**Crop-spraying drone, 30 L**

**Who and why**
- For contractors and larger farms that spray wet, steep or tall crops where a tractor does damage.
- An electric multi-rotor drone that carries its own spray liquid. A crew of two drives it to the field, refills it by bucket and flies all day.

**What it must do**
- Carry 30 L (30 kg) of liquid.
- Spray up to 8 L/min over a swath of 8 m, with sections that can be shut off.
- Hover for 5 minutes with a full tank and still have a fifth of the charge left.
- Lift at least 1.5 times its full weight.
- Come down under control after losing one motor.
- Survive landings at twice its full weight.

**Size and handling**
- At most 42 kg with battery and without liquid, for two people to lift.
- Ready to fly: within 3.2 × 3.2 m, rotors included.
- Packed for a pickup bed: within 1,250 × 900 × 950 mm, standing on its own feet.
- Packing, unpacking and battery changes need no tools.

**Environment**
- Pesticide, liquid fertiliser, dust and 0 to 45 °C.
- Hosed down after each day's work.

**Volume and cost**
- 20,000 a year.
- Factory cost at most €3,200 without battery.

**Who makes it**
- We mould and die-cast outdoor power equipment.
- We have no composite lay-up. Such parts are bought ready to fit.
- Line staff do not shim or hand-fit. Any arm must fit any aircraft of its type.

# The design

**1. Loads first**

At the mass limit, 42 kg plus 30 kg of liquid weigh 706 N. Lifting 1.5 times that takes 1,060 N. As drawn, the aircraft comes to 36.5 kg dry and 66.5 kg full, or 652 N.

**2. Six rotors on a shortened hexagon**

- Four rotors are cheapest, but a quadcopter that loses one cannot stay level. Eight need two more motors, controllers and hinges, which the cost aim rules out. With six, the rotor opposite a dead one can be throttled back, and the other four still balance in torque.
- Rotors are 965 mm across, with about 40 mm between neighbouring discs.
- In a regular hexagon the front and rear rotors would stand about 1,010 mm from the middle. I pull them in to about 850 mm, because their arms must later hang under the aircraft without touching the ground.

**3. Direct-drive motors**

- Each motor gives 183 N at 60 A and 7.4 N·m. Allowing for the 11° tilt of the end rotors, the six lift about 1,090 N.
- A full hover needs 109 N and 4.4 N·m per motor, against 4.5 N·m rated. That margin is thin, and at the mass limit a hover takes 4.8 N·m, so the new motors must be rated higher.
- Two 6001 bearings carry a 12 mm shaft. A circlip under the lower bearing takes the thrust.
- The twelve blades are moulded glass-filled nylon, not bought carbon, because of the cost aim. Each turns on a 14 mm steel sleeve. The estimated pull of 2.8 kN at full thrust bears on it with 2,800 / (14 × 8.2) = 24 MPa. The hole's edge carries twice that, so fatigue must be tested before release.

**4. Two ways to fold**

- The side rotors stand 750 mm from their hinge pins, and the hinges are only about 550 mm above the ground. These arms cannot fold down, so they fold along the flanks.
- Their pins lean 16°. Over 108° of fold the front pair rises and the rear pair sinks by about 750 × sin 108° × sin 16° = 197 mm, so they pass each other.
- A front arm laid across the nose would reach 37 + 450 + 56 = 543 mm from the middle, and 450 mm is allowed. The end arms therefore fold down about level pins. Everything on them stays within 517 mm of a pin that stands 527 mm high.

**5. One hinge for all six arms**

- Base, arm root and latch are common to all six arms, so each tool makes 120,000 parts a year.
- A side arm at full thrust puts 183 N × 0.75 m = 137 N·m on its hinge. Most of it acts across the 8 mm pin: 132 N·m over bushes 38 mm apart is 3.5 kN each, if the pin works alone.
- On the front side arms, the leaning pin turns 38 N·m into an opening moment. The hook, 72 mm from the pin, holds 525 N. Its flank is undercut 3°, so load draws it shut, and a sprung pin locks it.
- Arm tubes are bought carbon, 45 × 42 mm. At the sleeve's end, 183 × 690 / 2,157 = 59 MPa. Aluminium of the same size would add about 0.7 kg per aircraft.

**6. Two beams and two tubs**

- One moulded hub round the tank would carry the arms' bending in nylon, which creeps. Stacked carbon plates would need separate electronics housings.
- Instead, two extruded beams, 25 × 80 × 1.5 mm, join a front and a rear nylon tub that house the two main boards. Full thrust bends each beam with about 170 N·m, or 36 MPa at its pierced section.
- Hinge bosses pass through the tub wall and seat on cast anchors inside. Metal clamps metal, and the nylon is not in the screw joint. The tubs still pass part of the arms' bending to the beams, so their creep must be worked out.

**7. Tank in the middle, battery behind**

- The liquid's centre lies about 30 mm ahead of the rotors' middle, so emptying changes the trim by only 30 × 9.81 × 0.03 = 9 N·m.
- A battery under the tank could not be lifted out, and one on top would block the filler. Behind the tank it drops straight in, under two quarter-turn latches.
- The pack holds 51.8 V × 29 Ah = 1.5 kWh. Four fifths of that at 11 kW lasts 6.6 minutes.

**8. Metered spray**

- Piston pumps hold their flow against pressure better than impellers. Each has two heads of 16 mm bore and 10 mm stroke: 2.01 cm³ × 2 × 1,100 rpm = 4.4 L/min.
- At 5 bar a plunger pushes 100 N on a 5 mm throw, or 0.5 N·m. Seals bring it to about 0.7, and the gear motor is rated at 0.9.
- Eight solenoid valves feed two nozzles each. At 8 L/min, a nozzle passes 0.5 L/min.

**9. Skids**

Each skid is one bent 25 × 1.5 mm tube. A 2 g landing puts 326 N on each foot, 143 mm from the corner of the runner: 47 N·m, or 76 MPa.

**10. Cables and hoses**

- The battery plugs into a power board in the tail, which feeds the rear arms and pumps. Two heavy cables along the beams feed a second board in the nose for the front arms.
- Power and bus leads run through the hinges and tubes. Hoses are tied outside, where a leak shows and does not start beside the boards.

**Making**

- *Injection moulding:* tubs, motor mounts, blades, pump bodies and nozzle fittings in PA6-GF30; covers in ASA; battery case in PC-ABS. They need draft and even walls. The tubs' hinge holes are drilled in one jig, so that arms interchange without shims.
- *Die casting, A380:* hinge bases, arm roots, anchors, leg sockets, heat sinks, motor bases and bells. Bores, seats and threads are machined afterwards.
- *Blow moulding, HDPE:* the tank. Every face falls away from its middle seam.
- *Sawn extrusions and drawn tube, 6063:* beams, braces, side drop tubes and nozzle bars.
- *Bent tube:* skids in 6061, end drop tubes in 6063.
- *Forging, 6061:* latches and blade hubs, milled where they fit.
- *Stamping:* floor plates, brackets and blade straps. Flat gaskets are die-cut.
- *Turning and grinding:* motor shafts and plungers.
- *Bought:* carbon tubes, stators, magnet rings, bearings, valves, nozzles, cells, sensors, hoses and fasteners.

**Assembly and service**

1. Join beams and tubs in a jig; add hinge bases, anchors and strikers.
2. Build each arm with its motor, then pin it on.
3. Fit boards and modules, draw the looms through, and close the motor mounts.
4. Add floor plates, pumps, radar and covers.
5. Screw the leg sockets to the side anchors and draw the frame bolts tight on them; add skids, braces and splash guard.
6. Drop in the tank and screw in its four keepers. Add the battery, hoses and propellers.

Each pump hangs on two screws that are reached from outside, but its lead plugs in inside the tail, so replacing it means opening the floor plate. To open a floor plate, the skids and then its leg sockets must come off first.

**Check against the brief**

The model does not yet have the changes that this list requires before release: it still has the present motors, controllers, battery, power parts and skids.

- 30 L: met; the tank holds about 46 L. A careless fill can overload the aircraft, so the level gauge reads up to 36 L. Liquid fertiliser can weigh 1.3 kg a litre, so the flight software must refuse to start the rotors while the litres shown, times the density that the crew enters, exceed 30 kg; that lock is not in the model yet. There are no baffles and no filler strainer: sloshing must be tested in flight, and the mouth given a strainer basket.
- 8 L/min: to be tested; 8.8 L/min swept leaves a tenth for losses.
- Sections: met, eight valves.
- 8 m swath: to be tested.
- 5-minute hover: to be tested; 6.6 minutes worked out.
- Flying all day: not shown. A tank lasts 30 / 8 = 3.75 minutes of spraying, so the battery must be changed at every refill or every second one; the number of packs and chargers must be worked out.
- Lift of 1.5 times full weight: not met yet. The motors' short peaks add up to 1.67, but six times 7.4 N·m at 3,250 rpm is 15 kW, or 290 A before losses, and the battery's fuse is 300 A. Scaled up from the 11 kW hover, this lift takes 11 × 1.5^1.5 = 20 kW, or 390 A. Before release, cells, protection board, fuse, main switch, battery plug, board terminals and cables must be chosen to carry that peak, at some weight and cost, and the lift then tested.
- One motor lost: not met yet, and a weak spot. Four rotors must give 163 N each, about 6.6 N·m, which the motors hold only for seconds. Before release, motors and controllers must be sized to hold it through a whole descent from the greatest flying height, which adds weight and cost on all six arms; the descent must then be tested.
- Landing at twice full weight: to be tested; only the skid tube is worked out.
- 42 kg dry: 36.5 kg as drawn, but open until the stronger motors, controllers, battery and power parts are chosen; with the taller skids and the strainer basket, they may add 5.5 kg at most.
- 3.2 m square: met, about 2.86 × 2.64 m.
- Packed size: met, about 1,130 × 810 × 855 mm of 1,250 × 900 × 950. The end arms clear the ground by only 10 mm as they fold, so for now it must stand on flat ground; the skids must be made taller, and 95 mm of height is free. Magnets on steel strikers hold the folded side arms. The end arms hang free, so two buckled straps, not in the model yet, must come in the box: on the road, one runs from skid to skid across each end arm's tube and holds it against its stop.
- No tools for folding or battery: met; every latch and locking pin works by hand.
- Chemicals, heat and hosing: to be tested. Housings have gaskets and boards are varnished, but no IP rating is claimed.
- Arms that fit any aircraft without shims: to be tested; the jig-drilled hinge holes serve it.
- 20,000 a year: not planned yet; cycle times and the number of tools are still to be set.
- €3,200: not costed. Moulded blades and tubs, common hinges and sawn profiles serve it; the stronger motors, controllers and cables that are still needed work against it.

design.py (build123d, millimetres) builds the pieces and their assembly, and ends with product, the parts list, where each made piece names the folder of its shop programs. Its other words: bodies: what moves as one, the first standing still; joins: how the copies of a body hold; joints: a tree, each at 0 in the pose drawn; stops: copies that meet at the end of a range; loops: pins that close a linkage; followers: pushed along until they touch; springs: their two ends; order: each copy with the way it comes from, and how far; show: about six seconds of the product at work; limbs: a latch, tab or flap that bends as part of its piece; carries: the load of its use; yearly: how many are made in a year; spec: the ratings, loads, sizes and flows of such a product; drives: what moves each axis; tools: tool points with their payload; balances: it walks, flies, swims or balances; harnesses: wires and cables with their ends, holds and runs, cut to length. Part 1 of 5:

FILE: design.py
"""Six-rotor crop sprayer for 30 litres, with folding arms and blades. The nose points to -y."""
import functools
import math
from collections import defaultdict
from contextlib import contextmanager

from build123d import *


X, Y, Z = Vector(1, 0, 0), Vector(0, 1, 0), Vector(0, 0, 1)
BOTH = (1, -1)
CUT, KEEP = Mode.SUBTRACT, Mode.INTERSECT
DRAFT, SHUT_OFF, RIB_ROOT, REAM_SHORT = 1, 3.5, 0.8, 0.6
PITCH = {3: 0.5, 4: 0.7, 5: 0.8, 6: 1, 10: 1, 32: 1.5}
CLEAR = {3: 3.4, 4: 4.5, 5: 5.5, 6: 6.6}  # ISO 273, medium
PILOT_SMALL, PILOT_LARGE = 2.3, 3.1  # for tapping screws 2.9 and 3.9

# Arms: each starts at the middle of its hinge flange
SIDE_ROOT, SIDE_SWEEP, SIDE_RISE, SIDE_REACH = (195, -261, 548), 18, 1, 790
END_ROOT, END_RISE, END_REACH = (0, -384, 556), 11, 490
TUBE_D, TUBE_BORE = 45, 42
CANT, FOLD = 16, 108  # lean of the side hinge pins, and how far an arm folds

# Hinge: x along the arm, y toward the pin, z along the pin
FACE_X, PIN_Y, PIN_D, EYE_R = 40, 37, 8, 9
FLANGE_T, FLANGE_H, FLANGE_BOSS = 6, 66, 9
FLANGE_SCREWS = [(21 * a, 25 * b) for a in BOTH for b in BOTH]
FORK_OUT, FORK_IN, LUG_OUT, LUG_EYE_R = 29.9, 23, 21.8, 12
WEB_Y = 49
WEB_X = FACE_X - (EYE_R - 0.25 - (WEB_Y - PIN_Y) * math.cos(math.radians(FOLD))) / math.sin(math.radians(FOLD))
TUBE_X, SLEEVE_END, SLEEVE_BORE, ROOT_RIVET_X, RIVET_R, RIVET_GRIP = 45, 100, 45.2, 84, 26.3, 5.5
LATCH_Y, CATCH_X, LATCH_X, LATCH_T, LATCH_OPEN, LATCH_PIN, LATCH_UNDERCUT, LATCH_TAIL = -35, 21, 57, 12, 16, 5, 3, 102
OVERTRAVEL = 0.12  # degrees that the latched arm gives against its O-ring until the stop faces meet, so that the hook passes its pin
SAFETY_AT, SAFETY_PIN, SAFETY_THREAD, SAFETY_PULL = (46.5, -35.5, 11.2), 3, 4.9, 3.5  # the latch's second lock
FACE_SEAL_D, FACE_SEAL_CORD, FACE_GROOVE = 44.6, 1.5, (2, 1.1)  # the O-ring between the stop faces
SPRING_X, SPRING_Y, SPRING_L, SPRING_D, SPRING_WIRE = 78, -26, 13.5, 7, 0.8
SENSOR_Y, CABLE_WAY, LOOM_TIE_X = -18.5, 44, 10
MAGNET_X, MAGNET_Y, MAGNET_D, MAGNET_T, MAGNET_BOSS = 32.5, -26.8, 6, 3, 10  # in the latch, so that the arm switch sees it only with the hook shut
ANCHOR_T, ANCHOR_FOOT_X, ANCHOR_FEET = 6.5, -15.5, ((40,), (14, 30))  # feet of the end and the side anchors
# A pot magnet on its root holds a folded side arm against a striker with 3.4 N m; the arm's weight pulls with 0.9
STOW_LEVER, STOW_Y, STOW_D, STOW_H, STOW_GAP, STRIKER_STAND, STRIKER_PAD, POST_W, POST_WALL = 49, 33, 16, 5, 0.1, 13, 4, 26, 3

# Motor mount: the origin is where the motor's axis meets the arm's
POD_R, SEAT_Z, MOUNT_RIM, MOUNT_WALL = 56, 14, -30, 3
TUNNEL_X, TUNNEL_HALF, TUNNEL_R, SOCKET_X, MOUNT_RIVET_X = -130, 29, 27.5, -185, -160
SINK_SCREWS = [(x, s * y) for x, y in ((-112, 33), (20, 56.5)) for s in BOTH]
GASKET_T, SINK_T, FIN_H, FIN_PITCH = 1.5, 2.5, 9, 8
GASKET_SET = 0.8 * GASKET_T
SINK_TOP = MOUNT_RIM - GASKET_SET
SINK_LOW = SINK_TOP - SINK_T
BOARD_T, HEAVY_BOARD_T = 1.6, 2
ESC_SIZE, ESC_X, ESC_LIFT, ESC_SCREWS = (114, 47), -65, 4, [(-51, 18), (51, -18)]
FEED_PAD_X, PHASE_PAD_X, PAD_PITCH = -28, 25.5, 14
COOLED_X, COOLED_SIZE, GAP_PAD_T, GAP_PAD_SET = [ESC_X + PHASE_PAD_X + s * 12.5 for s in BOTH], (13, 40), 1, 0.8  # under both rows of transistors
LAMP_X, AERIAL_X, PHASE_X, POST_X = -113, 44, 38, -124.2

# Motor, from its seat up
MOTOR_SCREWS = [(25 * math.cos(math.radians(a)), 25 * math.sin(math.radians(a))) for a in range(45, 360, 90)]
MOTOR_LIFT, MOTOR_FOOT_D, LIMITER_D, LIMITER_FLANGE, LIMITER_T = 6, 11, 7, 14, 1  # air enters between the feet
ROOF_LOW = -MOTOR_LIFT - MOUNT_WALL
BASE_R, BELL_R, TOWER_D, TOWER_TOP, STATOR_Z = 52, 55, 34, 33, 13
SHAFT_D, BEARING_D, SEAT_D, BEARING_W, BEARING_Z = 12, 28, 27.99, 8, (4, 25)  # bearing 6001, seat M7
SPIGOT_D, SPIGOT_Z, RING_TOP, BELL_TOP, BELL_HUB_R, PRELOAD_H = 105.9, 32, 36, 44, 12, 0.8
BELL_HUB_Z = TOWER_TOP + PRELOAD_H
SHAFT_END, JOURNAL_D, SHAFT_SEAT_D, HEAD_D, HEAD_H, GROOVE_D, GROOVE_W = 0.8, 11.975, 12.03, 18, 3, 11.5, 1.1  # journals f6, seat r6, groove to DIN 471

# Propeller
HUB_SCREWS = [(16 * math.cos(math.radians(a)), 16 * math.sin(math.radians(a))) for a in range(45, 360, 90)]
PIVOT_R, HUB_T, HUB_STOCK, ROOT_T, WASHER_T, STRAP_T, LAND = 38, 8, 1, 8.2, 1.9, 2.5, 1  # the bolt squeezes each washer from 2, for friction
BLADE = [  # from the pivot: distance, chord, pitch angle, thickness
    (13, 31, 0, 4.8), (28, 39, 2, 5.4), (47, 47, 11, 5.7), (75, 61, 17, 5.5), (115, 76, 18, 5), (165, 76, 16, 4.6),
    (230, 66, 13, 4.2), (300, 55, 10.5, 3.7), (365, 44, 9, 3.1), (415, 33, 8, 2.5), (444.5, 20, 7.5, 2)]
# A blade pulls 1.6 kN in a hover and 2.8 kN at full thrust: its boss bears on the sleeve with 14 and 24 MPa, and the hole's edge carries twice that
ROOT_D, ROOT_WEB, ROOT_SLEEVE, GRIP_W, CONE = 44, 5.4, 14, 25, 2.5  # the blades are moulded to the cone that they fly in
BLADE_KNOTS = [0, 0.08, 0.18, 0.34, 0.55, 0.78, 1]

# Nozzle bars, under the arm's axis
PIPE_D, PIPE_WALL, DROP_X, CLAMP_GAP, CLAMP_T = 18, 1, -215, 0.4, 3.4
CLAMP_PEG_Y, CLAMP_PEG_D, CLAMP_PEG_HOLE = -46, 3.9, 4.1  # pegs that key the clamp to both tubes
CLAMP_SCREWS = [(0, 31), (17, CLAMP_PEG_Y), (-17, CLAMP_PEG_Y)]
BAR_Z, BAR_HALF, FORK_HALF, FORK_DROOP, FORK_R, FORK_WALL = -286, 150, 83, 20, 9, 2.6
PORT_L, VALVE_PORT, VALVE_STUB, VALVE_X, PIPE_STOP, PIPE_MOUTH = 16, 26, 20, 32, 14, 30
VALVE_BOSS, VALVE_NUT_T, VALVE_BORE = 21, 4, 3  # the lock nut leaves one turn to aim the bar
VALVE_H, VALVE_INLET_Z, VALVE_LIFT, EAR_Y, EAR_T, YOKE_T = 50, -40, 2, 15, 4, 3
SIDE_DROP_TOP = -24
TUBE_RIVET_D, TUBE_RIVET_GRIP, TUBE_RIVET_IN = 3.2, 3.9, 10  # a rivet backs the bond at the ends of drop tubes and braces
SIDE_DROP_L = SIDE_DROP_TOP - (BAR_Z + VALVE_PORT + VALVE_H + EAR_T)
END_KNEE, END_DROP_L, END_BEND, WIRE_PORT_Z = 36, 56, 72, 29  # the end drop tube is bent by the arm's rise, and hangs plumb

# Frame; both tubs and their covers are drawn pointing to -y, at their place in the aircraft
RIM_Z, DECK_Z, DECK_BOSS, FRAME_WALL, FRAME_Y = 506, 590, 5, 3.5, -215
BEAM_X, BEAM_W, BEAM_H, BEAM_WALL, HORN_Y, BEAM_BOLTS = 187.5, 25, 80, 1.5, -150, (-162, -202)
HORN_HALF, HORN_TOP, HORN_STRAP_T, SLEEVE_D = 16.8, 588.5, 3, 10
CROSS_Y, CROSS_Z, CROSS_W, CROSS_H, CROSS_PORT = 135, 568, 20, 36, 11
TRUNK_X, TRUNK_Z, TRUNK_WAY = 155, 528, 26
BAY_HALF, BAY_Y = 122, -292
NOSE_EARS = [(s * 110, y) for s in BOTH for y in (-402, -207)]
TAIL_EARS = [(s * x, y) for s in BOTH for x, y in ((110, -402), (177, -345))]
NOSE_WELLS = [(s * x, y) for s in BOTH for x, y in ((120, -350), (160, -234))]
TAIL_WELLS = [(s * x, y) for s in BOTH for x, y in ((85, -359), (148, -335))]
CREASE_Z, NOSE_TOP, TAIL_TOP, BELLY_Z, COVER_WALL, COVER_R = 560, 628, 614, 474, 2.2, 10
VENT_X, VENT_Y, VENT_SIZE = 76, -262, (48, 46)
PLATE_T, PLATE_WAYS, NOSE_WAYS, FLOOR_GASKET_W = 2, [(s * 46, -347) for s in BOTH], [(0, -328), (0, -362)], 3.3
FLOOR_Z = RIM_Z - GASKET_SET
PLATE_Z = FLOOR_Z - PLATE_T

# Electronics
MAIN_SIZE, MAIN_Y, MAIN_Z, MAIN_SCREWS = (180, 96), -274, 580, [(a * 48, b * 42) for a in BOTH for b in BOTH]
POWER_SIZE, POWER_Y, POWER_Z, POWER_SCREWS = (220, 68), -334, 570, [(a * 52, b * 28) for a in BOTH for b in BOTH]
MODULE_SIZE, MODULE_Y, MODULE_SCREW, CASE_FLANGE, CASE_H, CASE_WALL = (94, 60), -256, 42, 2.5, 16, 1.8
CASE_VENT_AT, CASE_VENT_D, MEMBRANE_D, MEMBRANE_T = (4.5, 0), 3, 10, 0.3  # the barometer feels the outside air through it
MODULES = {"Avionics board": (-100, -72), "Spray board": (0, 0), "Radio board": (100, 72)}  # x of the module and of its plug
STACK_Y, COAX_X, COAX_Y, TAB_SLOT, TAB_PITCH = -238, 120, (-240, -272), (21.6, 1.6), 5.8
SKY_RADAR_Y, RADAR_Y, CAMERA_Y, TAIL_CAMERA_Y, CAMERA_SCREW = -322, -328, -402, -379, 24
DOME_R, DOME_H, DOME_WALL, DOME_FLANGE = 46, 80, 2, 57
DOME_SCREWS = [(52 * math.cos(math.radians(a)), 52 * math.sin(math.radians(a))) for a in (90, 210, 330)]
RADAR_SCREW, RADAR_MOTOR_H, CARRIER_SCREW, CARRIER_H = 13, 18, 9, 42
TERMINALS, TERMINAL_H, LUG_T = {"Distribution board": (-22, 24), "Power board": (62, 14)}, 9, 1.6  # the plus pole; minus lies opposite
SKY_WAY, GNSS_WAY, DECK_WAY_D, CARRIER_WAY = (60, -345), (160, -282), 10, (6.8, -6)
PINS = {"power": ["GND", "VBAT"], "phases": ["U", "V", "W"], "bus": ["CANH", "CANL"], "valves": ["+12V", "VALVE1", "+12V", "VALVE2"],
        "trunk": ["GND", "PUMP1", "PUMP2", "FLOW1", "FLOW2", "LEVEL", "VIDEO2", "CANH", "CANL"], "radar": ["+12V", "GND", "CANH", "CANL"],
        "meter": ["+12V", "GND", "FLOW1", "FLOW2"], "gauge": ["+12V", "GND", "LEVEL"]}
GNSS_X, GNSS_Y, GNSS_SCREWS, GNSS_T = 242, 300, (152, 166), 2.5

# Undercarriage
LEG_D, LEG_WALL, LEG_BEND, LEG_Y, LEG_BOLT_Z, SOCKET_L, FOOT_T = 25, 1.5, 65, 243, 464, 54, 7
SOCKET_SLOT = (10.5, 5.7)  # for the screw into the anchor; one casting serves left and right
LEG_TOP, LEG_KNEE, LEG_TOE = (BEAM_X, LEG_Y, RIM_Z - 7), (BEAM_X, LEG_Y, 420), (252, 428, 20)
FOOT_D, FOOT_BORE, FOOT_L, FOOT_Y = 40, 24, 70, 285
BRACE_D, BRACE_Z, TAB_T, TAB_L, PLUG_L = 15, (230, 211), 6, 26, 22
GUARD_T, GUARD_Z, GUARD_TOP, GUARD_BRIM, GUARD_NEST = 2.4, (392, 356), 17, 5, 54
GUARD = [(0, -96, 58), (45, -94, 56), (90, -86, 50), (135, -70, 38), (180, -42, 14)]  # from the middle: x, lower edge, bulge
GUARD_RIBS, GUARD_RIB_LEAN, GUARD_RIB = (66, 96, 126), 48, (3, 3)  # where they cross the crown; wide, high

# Tank
TANK_WALL, TANK_R, LEDGE_Z, SHOULDER_Z, ROOF_Z, MOUTH_Z, SUMP_Z = 2.6, 22, 596, 768, 834, 837.5, 300
TANK_HALF, TANK_FRONT, TANK_REAR, TANK_CORNER, TANK_BLEND, MOUTH_Y, MOUTH_HALF = 212, -203, 141, 72, 3, 10, 120
OUTLET_Y, GAUGE_Y, PORT_X, PORT_D = -8, -68, 25, 32.5  # each port lies on a flat of the floor, beside the seam
GAUGE_L = 450  # its float follows the level to 36 litres, so that an overfilled tank is told
KEEPER_Y, KEEPER_Z, KEEPER_RIB, RIVET_NUT_T = 38, 576, (170, 50, 538), 1.5  # four screws reach over two ribs of the tank
MOUTH_DEPTH, SCOOP_X, SCOOP_HALF, SCOOP_Z = 92, MOUTH_HALF + 8, 34, 800  # a loop of the lid hangs in each scoop of the shoulders
SKIRT_Z, LOOP_Z, SPIGOT_LOW, LID_WALL, LID_BRIM, LID_SPIGOT, LID_SEAL_T, LID_SEAL_SET = -2, -26, -8, 2.5, 10, 6, 3, 2
SPIGOT_DRAFT, LID_SEAL_BITE, LID_SEAL_LEAD = 3, 1.6, 20  # the mouth squeezes the seal's collar by a third
PANEL_SIZE, PANEL_Y, PANEL_SINK, BREATHER_Y = (200, 64), 40, 2, -56
CATCH_W, CATCH_R, LOOP_LEG, LOOP_T, LOOP_OPEN = 30, 4, 9, 1.8, 12  # the loops snap under lugs in the scoops
PAD_SIZE, PAD_T, BUFFER_D, BUFFER_L, BUFFER_Z = (20, 200), 10, 25, 28.5, 568  # the tank drops in between buffers

# Pumps
# Two heads of 16 bore and 10 stroke at 1100 rpm sweep 4.4 L/min
PUMP_X, PUMP_Y, THROW, CASE_HALF, CASE_X, CASE_Y, PUMP_EAR, GEAR_SCREW, GEAR_R = 112, 346, 5, 18, 28, 25, 29.5, 13, 21
PLUNGER_D, PLUNGER_HALF, PLUNGER_LEAD, SLOT_W, SLOT_Z, SEAL_W = 16, 39.5, 1, 32.1, 4, 2.65
GLAND_D, GUIDE_L, CUP_L, NECK_D, COLLAR_D = 22, 6, 4, 26.6, 29.6  # the plunger touches only its guide bushes and cup seals
HEAD_PORT, HEAD_SCREW, CHECK_Y, CHECK_D, CHECK_L = 42, 13.5, 9.5, 15, 16
SEAL_LEAD, SEAL_LEAD_ANGLE = 1.5, 20  # lead-in to ISO 3601-2
MANIFOLD_Y, MANIFOLD_EAR, GALLERY_R, GALLERY_BORE, GALLERY_END = 44, 4.4, 7.5, 10.2, 10
STEM_L, STEM_D, BARB_L, BARB_D, SUCTION_BARB_D = 20, 10, 22, 8.2, 11.8
METER_Y, SPLITTER_SCREW = 335, 14
SPLITTER_PORTS = [((-6, -22, -7), -Y), ((6, -22, -7), -Y), ((-6, 22, -7), Y), ((0, 0, -14), -Z), ((20, 0, -14), -Z)]  # three arms, inlet, relief

# Hoses, and where they are tied to the end and the side arms
HOSE_D, SUCTION_D, HOSE_TIES, TIE_H = 10, 14, ((200, 270), (200, 370, 430)), 5

# Battery
PACK_Y, PACK_SIZE, PACK_LOW, PACK_WALL, PACK_CORNER, SHELF_T, PACK_TOP, PACK_PLUG_Y = 220, (240, 140), 392, 2.5, 1.3, 3, 632, 314
PACK_SCREWS = [(s * x, y) for s in BOTH for x, y in ((123, 163), (70, 308))]
BUS_X, BUS_Y, BUS_Z, BUS_T, HANDLE_HALF, HANDLE_H, HANDLE_D, HANDLE_BEND = 20, 262, 606, 3, 65, 45, 10, 20
BUTTON_X, BUTTON_Y, BUTTON_TURN, BUTTON_D = 161, 236, 90, 24
DETENT_R, DETENT_D, DETENT_L, DETENT_BALL, DETENT_LIFT = 8, 5, 8, 4, 1  # a ball plunger under each turn latch
GUIDE_PLAY, GUIDE_RIB_T, GUIDE_RIBS_Y, GUIDE_RIB_X, SEAT_X, SEAT_T, SEAT_RIVET = 0.4, 3.4, (232, 270), 92, 129, 3.5, 9
PLUG_SIZE, PLUG_FLOAT, INLET_SIZE, INLET_FLANGE, INLET_SEAL_T, INLET_SEAL_SET = (62, 16), 1, (70, 24), (79, 32.6), 3, 2


# ---------------------------------------------------------------- sketches and features
def outline(points, r=0):
    """A polygon with its corners rounded; a point's third number is a radius of its own."""
    flat = [Vector(p[0], p[1]) for p in points]
    turn = sum(a.cross(b).Z for a, b in zip(flat, flat[1:] + flat[:1]))
    face = Face(Wire.make_polygon(flat if turn > 0 else flat[::-1]))
    for p, corner in zip(points, flat):
        if radius := p[2] if len(p) > 2 else r:
            face = face.fillet_2d(radius, [face.vertices().sort_by_distance(corner)[0]])
    return face


def mirrored(half):
    """The points of one side, and the same beyond x = 0."""
    return [*half, *((-p[0], *p[1:]) for p in half[::-1] if p[0])]


def span(x0, x1, y0, y1, r=0):
    return outline([(x0, y0), (x1, y0), (x1, y1), (x0, y1)], r)


def rect(w, h, r=0, at=(0, 0)):
    return span(at[0] - w / 2, at[0] + w / 2, at[1] - h / 2, at[1] + h / 2, r)


def disc(d, at=(0, 0)):
    return Face(Wire.make_circle(d / 2, Plane((*at, 0))))


def merged(first, *others):
    return (first + others).faces()[0]


def pad(sketch, z0, z1, slope=0, on=Plane.XY, mode=Mode.ADD):
    """Extrudes a sketch from z0 to z1 over a plane, narrowing by slope degrees of draft."""
    start = Plane(on.origin + on.z_dir * z0, on.x_dir, on.z_dir * math.copysign(1, z1 - z0))
    with BuildPart(mode=Mode.PRIVATE) as feature:
        extrude(on.offset(z0) * sketch, abs(z1 - z0), start.z_dir)
        if slope:
            draft([f for f in feature.faces() if abs(f.normal_at().dot(on.z_dir)) < 0.01], start, slope)
    add(feature.part, mode=mode)


def spin(profile, at=(0, 0, 0), along=Z, mode=Mode.ADD):
    """Revolves a profile of (radius, height) about an axis."""
    frame = Plane(at, z_dir=along)
    revolve(frame.location * (Plane.XZ * outline(profile)), Axis(at, along), mode=mode)


def peg(d, z0, z1, at=(0, 0), slope=0, on=Plane.XY, mode=Mode.ADD):
    """A round boss or hole, d across at z0."""
    tip = d / 2 - abs(z1 - z0) * math.tan(math.radians(slope))
    spin([(0, z0), (d / 2, z0), (tip, z1), (0, z1)], on.from_local_coords(at), on.z_dir, mode)


def well(d, z0, z1, at, r=1):
    """Sinks a screw's well, d across at z0, with a rounded floor."""
    spin([(0, z0), (d / 2, z0), (d / 2 - abs(z1 - z0) * math.tan(math.radians(2)), z1, r), (0, z1)], at, mode=CUT)


def blend(builder, r):
    """Rounds the corners that the last feature has made with the rest."""
    fillet(builder.edges(Select.NEW).sort_by(Axis.X).sort_by(Axis.Y).sort_by(Axis.Z), r)


def hole(at, along, d, depth, **more):
    """A machined hole. more: tap and tap_depth, ream, countersink, or angle=180 for a flat bottom."""
    return dict(at=tuple(Vector(at)), along=tuple(Vector(along)), d=d, depth=depth, **more)


def tapped(at, along, size, depth):
    return hole(at, along, round(size - PITCH[size], 2), depth + 3 * PITCH[size], tap=size, tap_depth=depth, pitch=PITCH[size])


def reamed(at, along, d, depth):
    return hole(at, along, round(d - 0.2, 1), depth, ream=d)


def spot_face(at, out, d):
    return hole(Vector(at) + Vector(out) * 3, -Vector(out), d, 3, angle=180)


def rivet_hole(at, out):
    return hole(at, -Vector(out), TUBE_RIVET_D + 0.1, 5)


def drill(holes):
    for h in holes:
        r, deep = h["d"] / 2, h["depth"]
        wide, until = h.get("tap", h.get("ream", 0)) / 2, h.get("tap_depth", deep - REAM_SHORT)
        mouth = [(wide, -1), (wide, until), (r, until)] if wide else [(r, -1)]
        if sunk := h.get("countersink", 0) / 2:
            mouth = [(sunk + 1, -1), (r, sunk - r)]
        spin([(0, -1), *mouth, (r, deep), (0, deep)], h["at"], h["along"], CUT)


def heading(yaw, rise):
    """The direction that is turned by yaw from +x about z and lifted by rise."""
    a, b = math.radians(yaw), math.radians(rise)
    return Vector(math.cos(a) * math.cos(b), math.sin(a) * math.cos(b), math.sin(b))


def faceted(facets, r, wall=0):
    """A body with flat facets (a point, yaw and rise of the normal) on both sides of x = 0, its edges rounded to r. With wall: the room inside it."""
    with BuildPart(mode=Mode.PRIVATE) as body:
        Box(2000, 2000, 2000)
        for (x, y, z), yaw, rise in facets:
            n = heading(yaw, rise)
            for s in BOTH[:1 + (abs(n.X) > 1e-6)]:
                split(bisect_by=Plane((s * x, y, z), z_dir=(s * n.X, n.Y, n.Z)).offset(-r), keep=Keep.BOTTOM)
        offset(amount=r - wall, kind=Kind.ARC)
    return body.part


def flat_piece(sketch, t, holes=()):
    """A piece of sheet with round holes (d, x, y)."""
    with BuildPart() as sheet:
        extrude(sketch, t, Z)
        for d, x, y in holes:
            with Locations((x, y, t)):
                Hole(d / 2)
    return sheet.part


def tube(d, bore, length, holes=()):
    with BuildPart() as stock:
        with BuildSketch():
            Circle(d / 2)
            Circle(bore / 2, mode=CUT)
        extrude(amount=length)
        drill(holes)
    return stock.part


# ---------------------------------------------------------------- layout
class Arm:
    """The frames of one arm. sx: its side; sy: -1 in front, 1 behind; hand: 1 if its rotor turns anticlockwise from above."""

    def __init__(self, n, sx, sy, hand):
        self.n, self.sx, self.sy, self.hand = n, sx, sy, hand
        x, y, z = SIDE_ROOT if sx else END_ROOT
        yaw = 90 - 90 * sx + sx * sy * SIDE_SWEEP if sx else 90 * sy
        self.reach = SIDE_REACH if sx else END_REACH
        self.rise = SIDE_RISE if sx else END_RISE
        self.roll = 90 + 90 * sx * sy + sx * CANT if sx else -90
        self.root = Pos(sx * x, -sy * y, z) * Rot(0, 0, yaw) * Rot(0, -self.rise, 0)
        self.hinge = self.root * Rot(self.roll, 0, 0)
        self.folded = self.hinge * Pos(FACE_X, PIN_Y) * Rot(0, 0, FOLD) * Pos(-FACE_X, -PIN_Y)
        self.tip = self.root * Pos(self.reach, 0, 0)
        self.motor = self.tip * Pos(0, 0, SEAT_Z + MOTOR_LIFT)


def point(frame, x=0, y=0, z=0):
    return (frame * Pos(x, y, z)).position


def way(frame, direction):
    return point(frame, *direction) - frame.position


def aimed(at, z_dir, x_dir=None):
    return Plane(origin=at, x_dir=x_dir, z_dir=z_dir).location


ARMS = [Arm(1, 0, -1, 1), Arm(2, 1, -1, -1), Arm(3, 1, 1, 1), Arm(4, 0, 1, -1), Arm(5, -1, 1, 1), Arm(6, -1, -1, -1)]
ROTOR_ANGLE = {1: 58, 2: 68, 3: 68, 4: 48, 5: -68, 6: 78}
HERE, ABOUT, OVER = Location(), Rot(0, 0, 180), Rot(180, 0, 0)
DECK_LOW, BEAM_TOP = DECK_Z - FRAME_WALL, RIM_Z + BEAM_H


def leg_point(sx, sy, z):
    knee, toe = Vector(LEG_KNEE), Vector(LEG_TOE)
    p = knee + (toe - knee) * ((knee.Z - z) / (knee.Z - toe.Z))
    return Vector(sx * p.X, sy * p.Y, z)


def leg_way(sx, sy):
    return (leg_point(sx, sy, 100) - leg_point(sx, sy, 0)).normalized()


def brace_ends(k):
    """For both ends of brace k: the point on the leg's axis, the bolt's direction, and the middle of the eye."""
    legs = [(s, s * BOTH[k]) for s in BOTH]
    eyes = axes = [leg_point(*leg, BRACE_Z[k]) for leg in legs]
    for _ in range(6):
        along = eyes[0] - eyes[1]
        bolts = [leg_way(*leg).cross(along * leg[1]).normalized() for leg in legs]
        eyes = [p + n * (LEG_D + TAB_T) / 2 for p, n in zip(axes, bolts)]
    return list(zip(axes, bolts, eyes))


def brace_length(k):
    first, second = brace_ends(k)
    return math.floor((first[2] - second[2]).length) - 2 * TAB_L


GUARD_OUT = X.cross(leg_way(1, -1)).normalized()
GUARD_PLANE = Plane(leg_point(0, -1, GUARD_Z[0]) + GUARD_OUT * LEG_D / 2, X, GUARD_OUT)
GUARD_SCREWS = [tuple(GUARD_PLANE.to_local_coords(leg_point(s, -1, z)))[:2] for s in BOTH for z in GUARD_Z]


# ---------------------------------------------------------------- frame
TUB = [(SIDE_ROOT, -SIDE_SWEEP, SIDE_RISE), (END_ROOT, -90, END_RISE), ((0, FRAME_Y, RIM_Z), 90, DRAFT),
       ((0, 0, DECK_Z), 0, 90), ((0, 0, RIM_Z - 20), 0, -90)]
HORN_END = Plane((0, HORN_Y, RIM_Z), z_dir=heading(90, 3))  # the mould's halves shut on each other here


def battery_bay(grow=0):
    """Cuts the notch of the rear tub in which the battery stands."""
    r = 1.6 + grow
    pad(span(-BAY_HALF - r, BAY_HALF + r, BAY_Y - r, -100, 12 + grow), DECK_Z + 2, RIM_Z - 22, DRAFT, mode=CUT)


BUTTONS = [Pos(s * BUTTON_X, BUTTON_Y, DECK_Z) * turn for s, turn in zip(BOTH, (HERE, ABOUT))]
DETENT_AT = Vector(0, DETENT_R, SHELF_T)


def beside_buttons(at):
    """The same spot beside both turn latches, as the rear tub is drawn."""
    return [tuple(point(ABOUT * button, *at))[:2] for button in BUTTONS]


def battery_guides():
    """Ribs that follow the pack's taper, with a ramp on top to lead it in."""
    taper = math.tan(math.radians(DRAFT))
    w, h = (size / 2 - (DECK_Z + SHELF_T - RIM_Z) * taper + GUIDE_PLAY for size in PACK_SIZE)
    with BuildPart(mode=Mode.PRIVATE) as rib:
        pad(span(-1, 6, -GUIDE_RIB_T / 2, GUIDE_RIB_T / 2), RIM_Z, DECK_LOW, DRAFT / 2)
        split(bisect_by=Plane((0, 0, RIM_Z), z_dir=heading(0, -DRAFT)))
        split(bisect_by=Plane((4.8, 0, DECK_LOW - 1), z_dir=heading(0, -18)))
    for s in BOTH:
        for y in GUIDE_RIBS_Y:
            add(Pos(s * w, -y) * Rot(0, 0, 90 - 90 * s) * rib.part)
        add(Pos(s * GUIDE_RIB_X, -PACK_Y - h) * Rot(0, 0, -90) * rib.part)


def deck_bosses(rear):
    """What hangs under the deck: (x, y, lowest z, pilot hole)."""
    low = DECK_LOW - DECK_BOSS
    if rear:
        return [*((x, y, low - 3, PILOT_LARGE) for x, y in TAIL_WELLS),
                *((s * x, -GNSS_Y, low - 3, PILOT_LARGE) for s in BOTH for x in GNSS_SCREWS),
                *((x, y, low, 5) for x, y in beside_buttons((0, 0))), *((x, y, low, DETENT_D) for x, y in beside_buttons(DETENT_AT))]
    return [*((x, y, low - 3, PILOT_LARGE) for x, y in NOSE_WELLS),
            *((x + s * MODULE_SCREW, MODULE_Y, low, PILOT_SMALL) for x, _ in MODULES.values() for s in BOTH),
            *((s * 30, SKY_RADAR_Y, low, PILOT_SMALL) for s in BOTH)]


def board_posts(rear):
    return [(x, POWER_Y + y, POWER_Z) for x, y in POWER_SCREWS] if rear else [(x, MAIN_Y + y, MAIN_Z) for x, y in MAIN_SCREWS]


def striker_pad(arm):
    """The middle of a striker's ball; z leads to the folded arm's magnet."""
    return arm.folded * STOW_SEAT * under(z=STOW_H + STOW_GAP + STRIKER_PAD)


def striker_seat(arm):
    return aimed(striker_pad(arm).position - X * arm.sx * STRIKER_STAND, X * arm.sx)


def tub_seats(rear):
    return [(ABOUT if rear else HERE) * striker_seat(arm) for arm in ARMS if arm.sx and (arm.sy > 0) == rear]


def striker_posts(rear, wall=0):
    """A hollow post on each horn carries the striker of a folded arm."""
    posts = []
    for x, y, z in (seat.position for seat in tub_seats(rear)):
        s, face = math.copysign(1, x), abs(x) + (z - RIM_Z) * math.tan(math.radians(DRAFT / 2))
        with BuildPart(mode=Mode.PRIVATE) as post:
            pad(span(s * (BEAM_X + (HORN_HALF - 1 if wall else 5)), s * (face - wall), y - POST_W / 2 + wall, y + POST_W / 2 - wall, 5 - wall), RIM_Z, z + 15 - wall, DRAFT / 2)
            fillet(post.edges().group_by(Axis.Z)[-1], 4 - wall)
        posts.append(post.part)
    return posts


def tub_holes(rear):
    """Drilled in one jig, so that the three arms stand true to each other."""
    holes = [hole((s * TRUNK_X, FRAME_Y, TRUNK_Z), -Y, TRUNK_WAY, 5.5, angle=180) for s in BOTH]
    holes += [hole(seat.position, way(seat, -Z), CLEAR[5], POST_WALL + 2) for seat in tub_seats(rear)]
    for arm in ARMS:
        if (arm.sy > 0) == rear:
            frame = (ABOUT if rear else HERE) * arm.hinge
            holes += [hole(point(frame, 0, y, z), way(frame, -X), FLANGE_BOSS, FRAME_WALL + 1) for y, z in FLANGE_SCREWS]
            holes.append(hole(point(frame), way(frame, -X), CABLE_WAY, FRAME_WALL + 1, angle=180))
    return holes


def horn_rooms():
    with BuildPart() as rooms:
        for s in BOTH:
            pad(span(s * BEAM_X - 13.4, s * BEAM_X + 13.4, FRAME_Y - 1.4, HORN_Y + 10), RIM_Z - 5, BEAM_TOP, DRAFT / 2)
        fillet(rooms.edges().filter_by(Axis.Y).group_by(Axis.Z)[-1], 2)
        fillet(rooms.faces().group_by(Axis.Y)[0].edges(), 0.7)
        split(bisect_by=HORN_END, keep=Keep.BOTTOM)
    return rooms.solids()


def tub_room(rear):
    with BuildPart() as room:
        add(faceted(TUB, 6, FRAME_WALL))
        if rear:
            battery_bay(FRAME_WALL)
            blend(room, FRAME_WALL / 2)
        with BuildPart(mode=CUT):  # ribs
            for s in BOTH:
                pad(rect(2.4, 100, 0.8, (s * 106, -342)), DECK_LOW + 1, DECK_LOW - 14, DRAFT)
                pad(rect(40, 3, 0.9, (s * 182, -315)), DECK_LOW + 1, RIM_Z + 6, DRAFT / 2)
            pad(rect(360, 2.4, at=(0, -347 if rear else -359)), DECK_LOW + 1, DECK_LOW - 11, DRAFT)
        blend(room, RIB_ROOT)
        for x, y, low, pilot in deck_bosses(rear):
            peg(2 * pilot + 2.5, DECK_LOW + 1, low, (x, y), DRAFT, mode=CUT)
        for x, y, low in board_posts(rear):
            peg(6, DECK_LOW + 1, low, (x, y), DRAFT / 2, mode=CUT)
            peg(PILOT_SMALL + 0.1, low, DECK_Z - 1.4, (x, y), DRAFT / 2)
    return room.part


def frame_tub(rear, raw):
    """A housing for varnished boards: deck and hinges are sealed, and a floor plate on a gasket shuts it below."""
    with BuildPart() as tub:
        add(faceted(TUB, 6))
        if rear:
            battery_bay()
        split(bisect_by=Plane.XY.offset(RIM_Z))
        if rear:
            battery_guides()
        for s in BOTH:  # horns that saddle the side beams
            pad(span(s * BEAM_X - HORN_HALF, s * BEAM_X + HORN_HALF, FRAME_Y - 9, HORN_Y + 1), RIM_Z, DECK_Z, DRAFT / 2)
        split(bisect_by=HORN_END, keep=Keep.BOTTOM)
        add(striker_posts(rear))
        blend(tub, POST_WALL / 2)
        add(striker_posts(rear, POST_WALL), mode=CUT)
        pad(span(-250, 250, FRAME_Y - 1, 0), HORN_TOP, DECK_Z, -DRAFT, mode=CUT)
        for at in TAIL_EARS if rear else NOSE_EARS:
            peg(22, RIM_Z, RIM_Z + 4, at, DRAFT)
            peg(9, RIM_Z + 3, RIM_Z + 11, at, DRAFT)
            peg(PILOT_LARGE, RIM_Z, RIM_Z + 11, at, mode=CUT)
        add(tub_room(rear), mode=CUT)
        add(horn_rooms(), mode=CUT)
        for at in ((s * BEAM_X, y) for s in BOTH for y in BEAM_BOLTS):
            peg(CLEAR[5], BEAM_TOP, DECK_Z, at, mode=CUT)
        if rear:
            windows = [rect(*(v + 2 for v in INLET_SIZE), 4, (0, -PACK_PLUG_Y))]
        else:
            windows = [*(rect(22, 12, 2, (x, STACK_Y)) for _, x in MODULES.values()), *(rect(18, 48, 4, (s * COAX_X, MODULE_Y)) for s in BOTH)]
        for at in [(s * GNSS_WAY[0], GNSS_WAY[1]) for s in BOTH] if rear else [SKY_WAY]:
            peg(DECK_WAY_D, DECK_Z, DECK_LOW, at, DRAFT / 2, mode=CUT)
        for window in windows:
            pad(window, DECK_Z + 2, DECK_LOW - 0.5, 2, mode=CUT)
        for x, y, low, pilot in deck_bosses(rear):
            peg(pilot, low, DECK_Z, (x, y), mode=CUT)
        for at in beside_buttons(DETENT_AT) * rear:  # each ball plunger is pressed down onto this floor
            peg(DETENT_D + 1, DECK_LOW - DECK_BOSS, DECK_Z + SHELF_T - DETENT_L, at)
        if not raw:
            drill(tub_holes(rear))
    return tub.part


def make_front_frame(raw=False):
    return frame_tub(False, raw)


def make_rear_frame(raw=False):
    return frame_tub(True, raw)


BEAM_L = -2 * FRAME_Y
BEAM_HOLES = [*(hole((0, s * y, BEAM_H / 2), -Z, CLEAR[5], 4) for s in BOTH for y in BEAM_BOLTS),
              *(hole((0, s * y, -BEAM_H / 2), Z, SLEEVE_D + 0.2, 4) for s in BOTH for y in BEAM_BOLTS),
              *(hole((a * BEAM_W / 2, s * KEEPER_Y, KEEPER_Z - RIM_Z - BEAM_H / 2), X * -a, 9 if a > 0 else 6.2, 4) for a in BOTH for s in BOTH),
              *(hole((0, s * SPLITTER_SCREW, -BEAM_H / 2), Z, PILOT_LARGE, 4) for s in BOTH),
              *(hole((a * BEAM_W / 2, s * CROSS_Y, CROSS_Z - RIM_Z - BEAM_H / 2 + b * CROSS_PORT), X * -a, d, 4, countersink=d + 0.8)
                for a, d in zip(BOTH, (10, CLEAR[5])) for b in BOTH for s in BOTH)]


def make_side_beam():
    with BuildPart() as beam:
        with BuildSketch(Plane.XZ):
            RectangleRounded(BEAM_W, BEAM_H, 3)
            RectangleRounded(BEAM_W - 2 * BEAM_WALL, BEAM_H - 2 * BEAM_WALL, 3 - BEAM_WALL, mode=CUT)
        extrude(amount=BEAM_L / 2, both=True)
        drill(BEAM_HOLES)
    return beam.part


CROSS_HALF = BEAM_X - BEAM_W / 2
CROSS_HOLES = [*(tapped((s * CROSS_HALF, 0, b * CROSS_PORT), X * -s, 5, 15) for s in BOTH for b in BOTH),
               *(hole((s * SEAT_X + b * SEAT_RIVET, CROSS_W / 2, 0), -Y, 4.1, 4) for s in BOTH for b in BOTH)]


def cross_section():
    """A box with two screw ports."""
    room = outline(mirrored([(4.2, 6.5), (4.2, 16), (8, 16), (8, -16), (4.2, -16), (4.2, -6.5)]), 1)
    return rect(CROSS_W, CROSS_H, 3) - [room, *(disc(4.2, (0, s * CROSS_PORT)) for s in BOTH)]


def make_crossbeam():
    with BuildPart() as beam:
        extrude(Plane.YZ * cross_section(), CROSS_HALF, both=True)
        drill(CROSS_HOLES)
    return beam.part


def make_battery_seat():
    """Carries a front corner of the battery's shelf, and guides its front wall. y is up, z leads away from the crossbeam"""
    low, top = 3 - CROSS_H / 2, DECK_Z - CROSS_Z
    guide = PACK_Y - PACK_SIZE[1] / 2 - CROSS_Y - CROSS_W / 2 - 0.1  # the pack's taper gives the rest of the play
    with BuildPart() as seat:
        pad(span(-2.2, 2.2, low, top), 0, 24, DRAFT / 2)
        split(bisect_by=Plane((0, low, SEAT_T), z_dir=heading(90, -55)))
        pad(rect(64, -2 * low, 3), 0, SEAT_T, 2)
        for s in BOTH:
            pad(outline([(low + 2, SEAT_T), (low + 3, guide), (-low - 7, guide), (-low - 1, SEAT_T)]), s * 24, s * 29, on=Plane.YZ)
            peg(4.2, 0, SEAT_T, (s * SEAT_RIVET, 0), mode=CUT)
    return seat.part


def make_beam_sleeve():
    """Keeps a frame bolt from crushing the beam."""
    return tube(SLEEVE_D, 6, BEAM_H - BEAM_WALL)


def make_horn_strap():
    """Spreads the pull of the frame bolts onto the horn's walls."""
    return flat_piece(span(-16, 16, BEAM_BOLTS[1] - 8, BEAM_BOLTS[0] + 8, 4), HORN_STRAP_T, [(CLEAR[5], 0, y) for y in BEAM_BOLTS])


def rim_under(arm):
    """The level of the floor plate under an anchor's feet, in the frame of the arm's root."""
    a = math.radians(arm.rise)
    return Plane((ANCHOR_FOOT_X, 0, (FLOOR_Z - arm.root.position.Z) / math.cos(a) - ANCHOR_FOOT_X * math.tan(a)), z_dir=heading(0, 90 - arm.rise))


def anchor_holes(arm):
    rim = rim_under(arm)
    return [*(tapped(point(Rot(arm.roll, 0, 0), -FRAME_WALL, y, z), -X, 5, ANCHOR_T + 2) for y, z in FLANGE_SCREWS),
            *(tapped(rim.origin + Y * s * y, rim.z_dir, 5, 11) for s in BOTH for y in ANCHOR_FEET[abs(arm.sx)])]


def anchor(arm, raw):
    """Backs a hinge inside the tub. The arm's moment presses on the deck, and pulls through these feet on the floor plate"""
    rim, feet = rim_under(arm), ANCHOR_FEET[abs(arm.sx)]
    low, half, top = rim.origin.Z, max(feet) + 6.5, DECK_LOW - 3 - arm.root.position.Z
    with BuildPart() as block:
        pad(outline(mirrored([(33, top, 8), (half, low + 14, 8), (half, low - 5)])), -FRAME_WALL, -FRAME_WALL - ANCHOR_T, 2, Plane.YZ)
        for s in BOTH:
            pad(span(s * (min(feet) - 6), s * (max(feet) + 6), low - 5, low + 8.5, 1.5), -FRAME_WALL, ANCHOR_FOOT_X - 6, DRAFT, Plane.YZ)
        split(bisect_by=rim)
        peg(CABLE_WAY, -FRAME_WALL - ANCHOR_T, -FRAME_WALL, slope=2, on=Plane.YZ, mode=CUT)
        if not raw:
            drill(anchor_holes(arm))
    return block.part


def make_end_anchor(raw=False):
    return anchor(ARMS[0], raw)


def make_side_anchor_a(raw=False):
    return anchor(ARMS[1], raw)


def make_side_anchor_b(raw=False):
    return anchor(ARMS[5], raw)


FLOOR_SCREWS = [(s * p.X, p.Y) for s in BOTH for arm in ARMS[:2] for y in ANCHOR_FEET[arm.sx] for p in [point(arm.root, *(rim_under(arm).origin - Y * y))]]
SOCKET_SCREW = point(ARMS[1].root, *(rim_under(ARMS[1]).origin + Y * min(ANCHOR_FEET[1])))  # in the side anchor's other foot, above the leg
ANCHOR_SCREWS = FLOOR_SCREWS + [(s * SOCKET_SCREW.X, SOCKET_SCREW.Y) for s in BOTH]


def tub_rim(rear, inset=0.2):
    """The outline of a tub's lower rim."""
    (x, y, z), sweep = SIDE_ROOT, math.radians(SIDE_SWEEP)
    x += ((z - RIM_Z) * math.tan(math.radians(SIDE_RISE)) - inset) / math.cos(sweep)
    ends = FRAME_Y - inset, END_ROOT[1] - (END_ROOT[2] - RIM_Z) * math.tan(math.radians(END_RISE)) + inset
    bay = [(BAY_HALF + inset, BAY_Y - inset, 10.5 + inset), (BAY_HALF + inset, ends[0], 4 - inset)]
    return outline(mirrored(bay * rear + [(x + (end - y) * math.tan(sweep), end, 6 - inset) for end in ends]))


def floor_gasket(rear):
    """Squeezed until the floor plate seats on the anchors' feet"""
    ears = TAIL_EARS if rear else NOSE_EARS
    ring = merged(tub_rim(rear), *(disc(22, at) for at in ears)) - tub_rim(rear, FLOOR_GASKET_W)
    return flat_piece(ring, GASKET_T, [(CLEAR[4], *at) for at in ears])


def make_nose_gasket():
    return floor_gasket(False)


def make_tail_gasket():
    return floor_gasket(True)


def make_nose_plate():
    """Shuts the front tub, and ties its three anchors together"""
    edge = merged(tub_rim(False), *(disc(22, at) for at in NOSE_EARS))
    holes = [(5.2, *at) for at in ANCHOR_SCREWS] + [(CLEAR[4], *at) for at in NOSE_EARS] + [(DECK_WAY_D, *at) for at in NOSE_WAYS]
    return flat_piece(edge, PLATE_T, holes)


def make_tail_plate():
    """Shuts the rear tub, ties its anchors together, and carries pumps, flow meter and rear camera."""
    edge = merged(tub_rim(True), outline(mirrored([(140, -310), (190, -262), (190, -352), (150, -414), (60, -414), (42, -388)]), 6))
    holes = [(CLEAR[4], *at) for at in TAIL_EARS] + [(5.4, a * PUMP_X, b * PUMP_EAR - PUMP_Y) for a in BOTH for b in BOTH]  # for clinch nuts M4
    holes += [(CLEAR[3], s * CAMERA_SCREW, TAIL_CAMERA_Y) for s in BOTH] + [(CLEAR[3], s * 20, -METER_Y) for s in BOTH]
    return flat_piece(edge, PLATE_T, holes + [(16, *at) for at in PLATE_WAYS] + [(5.2, *at) for at in ANCHOR_SCREWS])


def make_antenna_bracket():
    edge = merged(span(GNSS_SCREWS[0] - GNSS_X - 8, 0, -10, 10, 4), disc(36))
    return flat_piece(edge, GNSS_T, [*((CLEAR[4], x - GNSS_X, 0) for x in GNSS_SCREWS), *((CLEAR[3], 0, s * 10) for s in BOTH)])


# ---------------------------------------------------------------- covers
def hood_facets(top):
    return [((217, -215, CREASE_Z), -2, 8), ((205, -422, CREASE_Z), -80, 40), ((0, -450, CREASE_Z), -90, 40),
            ((209, -215, 606), -2, 62), ((190, -388, 603), -80, 73), ((0, -207, CREASE_Z), 90, 2),
            ((0, 0, top), 0, 90), ((0, 0, CREASE_Z - 25), 0, -90)]


RIDGE = [((42, -215, NOSE_TOP), 0, 25), ((0, -330, 638), -90, 72), ((0, 0, 638), 0, 90), ((0, -212, NOSE_TOP), 90, 10),
         ((0, -392, 600), -90, 15), ((0, 0, 596), 0, -90)]
BELLY = [((217, -215, CREASE_Z), -2, -7), ((205, -422, CREASE_Z), -80, -11), ((0, -450, CREASE_Z), -90, -11),
         ((0, -190, CREASE_Z), 90, -2), ((0, 0, BELLY_Z), 0, -90), ((0, 0, CREASE_Z + 25), 0, 90)]
NOTCH_X, NOTCH_Y, NOTCH_Z, END_NOTCH = 168, -336, 601, 42


def hood_skin(rear, wall=0):
    with BuildPart() as skin:
        add(faceted(hood_facets(TAIL_TOP if rear else NOSE_TOP), COVER_R, wall))
        if not rear:
            add(faceted(RIDGE, 6, wall) & Pos(0, -412, 720) * Solid.make_box(400, 200, 200, Plane((-200, 0, -112))))
            blend(skin, COVER_WALL / 2 + wall)
        if wall:
            for at in TAIL_WELLS if rear else NOSE_WELLS:
                well(17.5, DECK_Z + 50, DECK_Z, at, 3)
                blend(skin, COVER_WALL / 2)
    return skin.part


def hood_notches(rear):
    """What the core of the mould keeps open: the ways of the side arms, and the side toward the tank."""
    with BuildPart() as notches:
        edge = mirrored([(NOTCH_X + 4, -222), (NOTCH_X + 4, NOTCH_Y), (260, NOTCH_Y), (260, -150)])
        pad(outline(edge), CREASE_Z - 1, NOTCH_Z, SHUT_OFF)
        if rear:
            pad(span(-270, 270, -270, -140), CREASE_Z - 1, 660, SHUT_OFF)
    return notches.part


def hood_windows(rear):
    """What the cavity keeps open."""
    with BuildPart() as windows:
        pad(span(-END_NOTCH - 3, END_NOTCH + 3, -480, -366, 12), 660, CREASE_Z, 2)
        if rear:
            pad(outline(mirrored([(146, -200), (146, -300), (62, -340)]), 8), 660, TAIL_TOP - 12, 2)
        else:
            for s in BOTH:
                pad(rect(*VENT_SIZE, 6, (s * VENT_X, VENT_Y)), NOSE_TOP + 1, NOSE_TOP - COVER_WALL)
    return windows.part


def hood(rear):
    with BuildPart() as cover:
        add(hood_skin(rear))
        split(bisect_by=Plane.XY.offset(CREASE_Z))
        add(hood_skin(rear, COVER_WALL), mode=CUT)
        add(hood_notches(rear), mode=CUT)
        add(hood_windows(rear), mode=CUT)
        for at in TAIL_WELLS if rear else NOSE_WELLS:
            well(13.5, DECK_Z + 50, DECK_Z + COVER_WALL, at)
            peg(CLEAR[4], DECK_Z, DECK_Z + 5, at, mode=CUT)
    return cover.part


def make_nose_cover():
    return hood(False)


def make_tail_cover():
    return hood(True)


def belly_room():
    with BuildPart() as room:
        add(faceted(BELLY, COVER_R, COVER_WALL))
        for at in NOSE_EARS:
            well(16.5, BELLY_Z, PLATE_Z, at, 3)
            blend(room, COVER_WALL / 2)
        for x, y in DOME_SCREWS:
            peg(6.5, BELLY_Z, BELLY_Z + 10, (x, RADAR_Y + y), DRAFT, mode=CUT)
            blend(room, RIB_ROOT)
        for s in BOTH:  # ribs beside the radar, and the ways of side arms and legs
            pad(span(s * 70 - 0.9, s * 70 + 0.9, -460, -180), BELLY_Z, BELLY_Z + 12, DRAFT, mode=CUT)
            blend(room, RIB_ROOT)
            pad(span(s * (NOTCH_X - 5), s * 260, NOTCH_Y - 3, -150, 9), CREASE_Z + 1, BELLY_Z - 1, SHUT_OFF)
        pad(span(-200, 200, -198.5, -150), CREASE_Z + 1, PLATE_Z - 2, SHUT_OFF)
        pad(span(-END_NOTCH - 8, END_NOTCH + 8, -480, -400), CREASE_Z + 1, BELLY_Z + 14, SHUT_OFF)
        pad(span(-32, 32, -480, CAMERA_Y - 9.5, 9), CREASE_Z + 1, BELLY_Z - 1, SHUT_OFF)  # the folded front arm hangs here
    return room.part


def make_belly_cover():
    with BuildPart() as cover:
        add(faceted(BELLY, COVER_R))
        split(bisect_by=Plane.XY.offset(CREASE_Z), keep=Keep.BOTTOM)
        add(belly_room(), mode=CUT)
        for at in NOSE_EARS:
            well(12.5, BELLY_Z, PLATE_Z - COVER_WALL, at)
            peg(CLEAR[4], PLATE_Z - 5, PLATE_Z, at, mode=CUT)
        for x, y in DOME_SCREWS:
            peg(PILOT_SMALL, BELLY_Z, BELLY_Z + 10, (x, RADAR_Y + y), mode=CUT)
        for d, at in ((44, (0, RADAR_Y)), (12, (0, CAMERA_Y)), *((CLEAR[3], (s * CAMERA_SCREW, CAMERA_Y)) for s in BOTH)):
            peg(d, BELLY_Z, BELLY_Z + COVER_WALL, at, mode=CUT)
    return cover.part


def make_vent_grille():
    w, h = VENT_SIZE
    with BuildPart() as grille:
        pad(rect(w + 5, h + 5, 8), 0, 1.5, 2)
        pad(rect(w - 0.3, h - 0.3, 6), 0, -2, DRAFT)
        pad(rect(w - 4, h - 4, 4), -2, 0, DRAFT, mode=CUT)
        for k in range(-3, 4):
            pad(rect(w - 12, 2.5, 1, (0, 5.5 * k)), 1.5, 0, 3, mode=CUT)
    return grille.part

# ---------------------------------------------------------------- undercarriage
SOCKET_FLAT = 16
SOCKET_HOLES = [hole((0, 0, -SOCKET_L), Z, LEG_D + 0.25, SOCKET_L - (RIM_Z - LEG_TOP[2]), angle=180),
                *(spot_face((s * SOCKET_FLAT, 0, LEG_BOLT_Z - RIM_Z), X * s, 11) for s in BOTH),
                hole((SOCKET_FLAT, 0, LEG_BOLT_Z - RIM_Z), -X, 5.2, 2 * SOCKET_FLAT + 2)]


def socket_step():
    """The room of the tub's floor plate, which the socket bears on."""
    with BuildPart() as step:
        pad(span(-80, 80, -80, LEG_Y + FRAME_Y + 3), 0, PLATE_Z - RIM_Z, 20)
    return step.part


def make_leg_socket(raw=False):
    """Bolted to the beam, and screwed to the side anchor above the leg: it takes the pull of the arms' moment off the horn"""
    reach = LEG_Y + HORN_Y
    with BuildPart() as socket:
        pad(rect(28, reach, 6, (0, reach / 2)), 0, -30, DRAFT)
        split(bisect_by=Plane((0, reach, -FOOT_T - 1), z_dir=(0, -0.27, 1)))
        pad(span(-10.5, 10.5, 16, reach + 9, 3), -32, -FOOT_T, 2, mode=CUT)
        peg(35, 0, -SOCKET_L, slope=DRAFT)
        peg(LEG_D - 0.6, -SOCKET_L, LEG_TOP[2] - RIM_Z - 0.5, slope=1.3, mode=CUT)
        add(socket_step(), mode=CUT)
        for y in BEAM_BOLTS:
            peg(CLEAR[5] + 0.6, -FOOT_T, 0, (0, LEG_Y + y), 2.5, mode=CUT)
        with BuildSketch(mode=Mode.PRIVATE) as slot:
            with Locations((0, LEG_Y + SOCKET_SCREW.Y)):
                SlotOverall(*SOCKET_SLOT)
        pad(slot.sketch, LEG_TOP[2] - RIM_Z - 0.5, PLATE_Z - RIM_Z, 1.5, mode=CUT)
        if not raw:
            drill(SOCKET_HOLES)
    return socket.part


SKID_PATH = [(x, -y, z) for x, y, z in (LEG_TOP, LEG_KNEE, LEG_TOE)] + [LEG_TOE, LEG_KNEE, LEG_TOP]
SKID_HOLES = [*(hole((BEAM_X + LEG_D / 2, s * LEG_Y, LEG_BOLT_Z), -X, 5.2, LEG_D + 2) for s in BOTH),
              *(hole(p + n * LEG_D / 2, -n, 5.2, LEG_D + 2) for p, n, _ in (brace_ends(0)[0], brace_ends(1)[0])),
              *(hole(leg_point(1, s, z) + n * LEG_D / 2, -n, PILOT_LARGE, 4)
                for s in BOTH for n in [Vector(0, -s * GUARD_OUT.Y, GUARD_OUT.Z)] for z in GUARD_Z)]


def make_skid():
    with BuildPart() as skid:
        with BuildLine():
            FilletPolyline(SKID_PATH, radius=LEG_BEND)
        with BuildSketch(Plane(SKID_PATH[0])):
            Circle(LEG_D / 2)
            Circle(LEG_D / 2 - LEG_WALL, mode=CUT)
        sweep()
        drill(SKID_HOLES)
    return skid.part


def make_foot():
    return tube(FOOT_D, FOOT_BORE, FOOT_L)


def brace_places(k):
    """Of its tube, and of its two ends."""
    ends = brace_ends(k)
    along, middle = (ends[0][2] - ends[1][2]).normalized(), (ends[0][2] + ends[1][2]) / 2
    return aimed(middle - along * brace_length(k) / 2, along, ends[0][1]), [aimed(eye, bolt, along * -s) for s, (_, bolt, eye) in zip(BOTH, ends)]


BRACE_RIVET = Pos(TAB_L + TUBE_RIVET_IN, 0, BRACE_D / 2 + 2.7)
BRACE_END_HOLES = [rivet_hole(BRACE_RIVET.position, Z)]


def brace_holes(k):
    stock, ends = brace_places(k)
    return [rivet_hole(point(seat, z=-2.7), way(seat, Z)) for seat in (stock.inverse() * at * BRACE_RIVET for at in ends)]


def make_upper_brace():
    return tube(BRACE_D, BRACE_D - 2 * PIPE_WALL, brace_length(0), brace_holes(0))


def make_lower_brace():
    return tube(BRACE_D, BRACE_D - 2 * PIPE_WALL, brace_length(1), brace_holes(1))


def make_brace_end(raw=False):
    r, mouth = BRACE_D / 2, TAB_L + PLUG_L
    with BuildPart() as end:
        for s in BOTH:
            pad(outline([(-8, -8, 7), (TAB_L - 2, -8), (TAB_L - 2, 8), (-8, 8, 7)]), 0, s * TAB_T / 2, 2)
        spin([(0, TAB_L - 4), (r + 1, TAB_L - 3), (r + 2.7, TAB_L), (r + 2.7, mouth), (r + 0.25, mouth), (r + 0.05, TAB_L), (0, TAB_L)], along=X)
        peg(5.3, -TAB_T, TAB_T, mode=CUT)
        if not raw:
            drill(BRACE_END_HOLES)
    return end.part


def guard_section(x, low, bulge, wall):
    middle, half, high = (GUARD_TOP + low) / 2, (GUARD_TOP - low) / 2 - wall, bulge - wall
    points = [Vector(x, middle + half * across, high * up - 1) for across, up in ((-1, 0), (-0.74, 0.68), (0, 1), (0.74, 0.68), (1, 0))]
    ways = [Vector(0, 0.12 * half, s * high * 0.75) for s in BOTH]
    return Face(Wire([Edge.make_spline(points, ways, parameters=[0, 0.9, 2, 3.1, 4], scale=False), Edge.make_line(points[-1], points[0])]))


def guard_skin(wall=0):
    """A bowl that bulges forward between the legs, with a nest for the radar's dome. y leads up the legs."""
    rows = [*((-x, *row) for x, *row in GUARD[:0:-1]), *GUARD]
    with BuildPart() as skin:
        loft([guard_section(*row, wall) for row in rows])
        for s in BOTH:
            split(bisect_by=Plane((s * (GUARD[-1][0] - 2), 0, 0), z_dir=heading(90 - 90 * s, 35)).offset(-wall), keep=Keep.BOTTOM)
        with Locations(GUARD_PLANE.to_local_coords(Vector(0, RADAR_Y, BELLY_Z - DOME_H / 2))):
            Sphere(GUARD_NEST + wall, rotation=(0, 90, 0), mode=CUT)
    return skin.part


def make_splash_guard():
    (x0, _), (x1, y1) = GUARD_SCREWS[:2]
    hem = [(x, low - GUARD_BRIM - x / 60, 90) for x, low, _ in GUARD[-2::-1]]
    edge = outline(mirrored([(GUARD[-1][0] + 2, GUARD_TOP + GUARD_BRIM, 6), (x0 + 8, 9, 10), (x1 + 10, y1 - 12, 12), (GUARD[-1][0] - 4, y1 - 12, 20), *hem]))
    with BuildPart() as guard:
        for x in (s * x for s in BOTH for x in GUARD_RIBS):
            pad(Pos(x, -33) * Rot(0, 0, math.copysign(GUARD_RIB_LEAN, x)) * rect(100 - abs(x) / 4, GUARD_RIB[0], 1), 0, GUARD[0][2] + 5, DRAFT / 2)
        add(guard_skin(-GUARD_RIB[1]), mode=KEEP)
        add(guard_skin())
        pad(edge, 0, GUARD_T, 2)
        split(bisect_by=Plane.XY)
        add(guard_skin(GUARD_T), mode=CUT)
        for at in GUARD_SCREWS:
            peg(CLEAR[4], 0, GUARD_T, at, mode=CUT)
    return guard.part


# ---------------------------------------------------------------- tank
# Every facet falls away from x = 0, where the mould parts.
TANK_TOP = [((TANK_HALF, 0, SHOULDER_Z), 0, 0), ((0, TANK_FRONT, SHOULDER_Z), -88, 0), ((0, TANK_REAR, SHOULDER_Z), 88, 0),
            ((TANK_HALF, TANK_FRONT + TANK_CORNER, SHOULDER_Z), -45, 0), ((TANK_HALF, TANK_REAR - 40, SHOULDER_Z), 45, 0),
            ((TANK_HALF, 0, SHOULDER_Z), 0, 46), ((0, TANK_FRONT, SHOULDER_Z), -87, 56), ((0, TANK_REAR, SHOULDER_Z + 48), 87, 45),
            ((TANK_HALF, TANK_FRONT + TANK_CORNER, SHOULDER_Z), -45, 56), ((0, 0, ROOF_Z), 0, 89), ((BEAM_X - PAD_SIZE[0] / 2, 0, LEDGE_Z - 0.3), 0, -89)]
TANK_LOW = [((146, 0, LEDGE_Z), 0, -1), ((0, -189, LEDGE_Z), -88, -1), ((0, 123, LEDGE_Z), 88, -1),
            ((144, 0, 490), 0, -23), ((0, -187, 490), -88, -22), ((0, 121, 490), 88, -25),
            ((0, 0, SUMP_Z), 0, -89), ((0, 0, LEDGE_Z + 60), 0, 90), ((146, -140, LEDGE_Z), -45, -1)]
TANK_RIBS = [(KEEPER_RIB, 0, 0), (KEEPER_RIB, 87, 0), ((KEEPER_RIB[0], -KEEPER_RIB[1], 0), -87, 0), ((146, 0, KEEPER_RIB[2]), 0, -60), ((155, 0, KEEPER_Z - 3.2), 0, 89)]
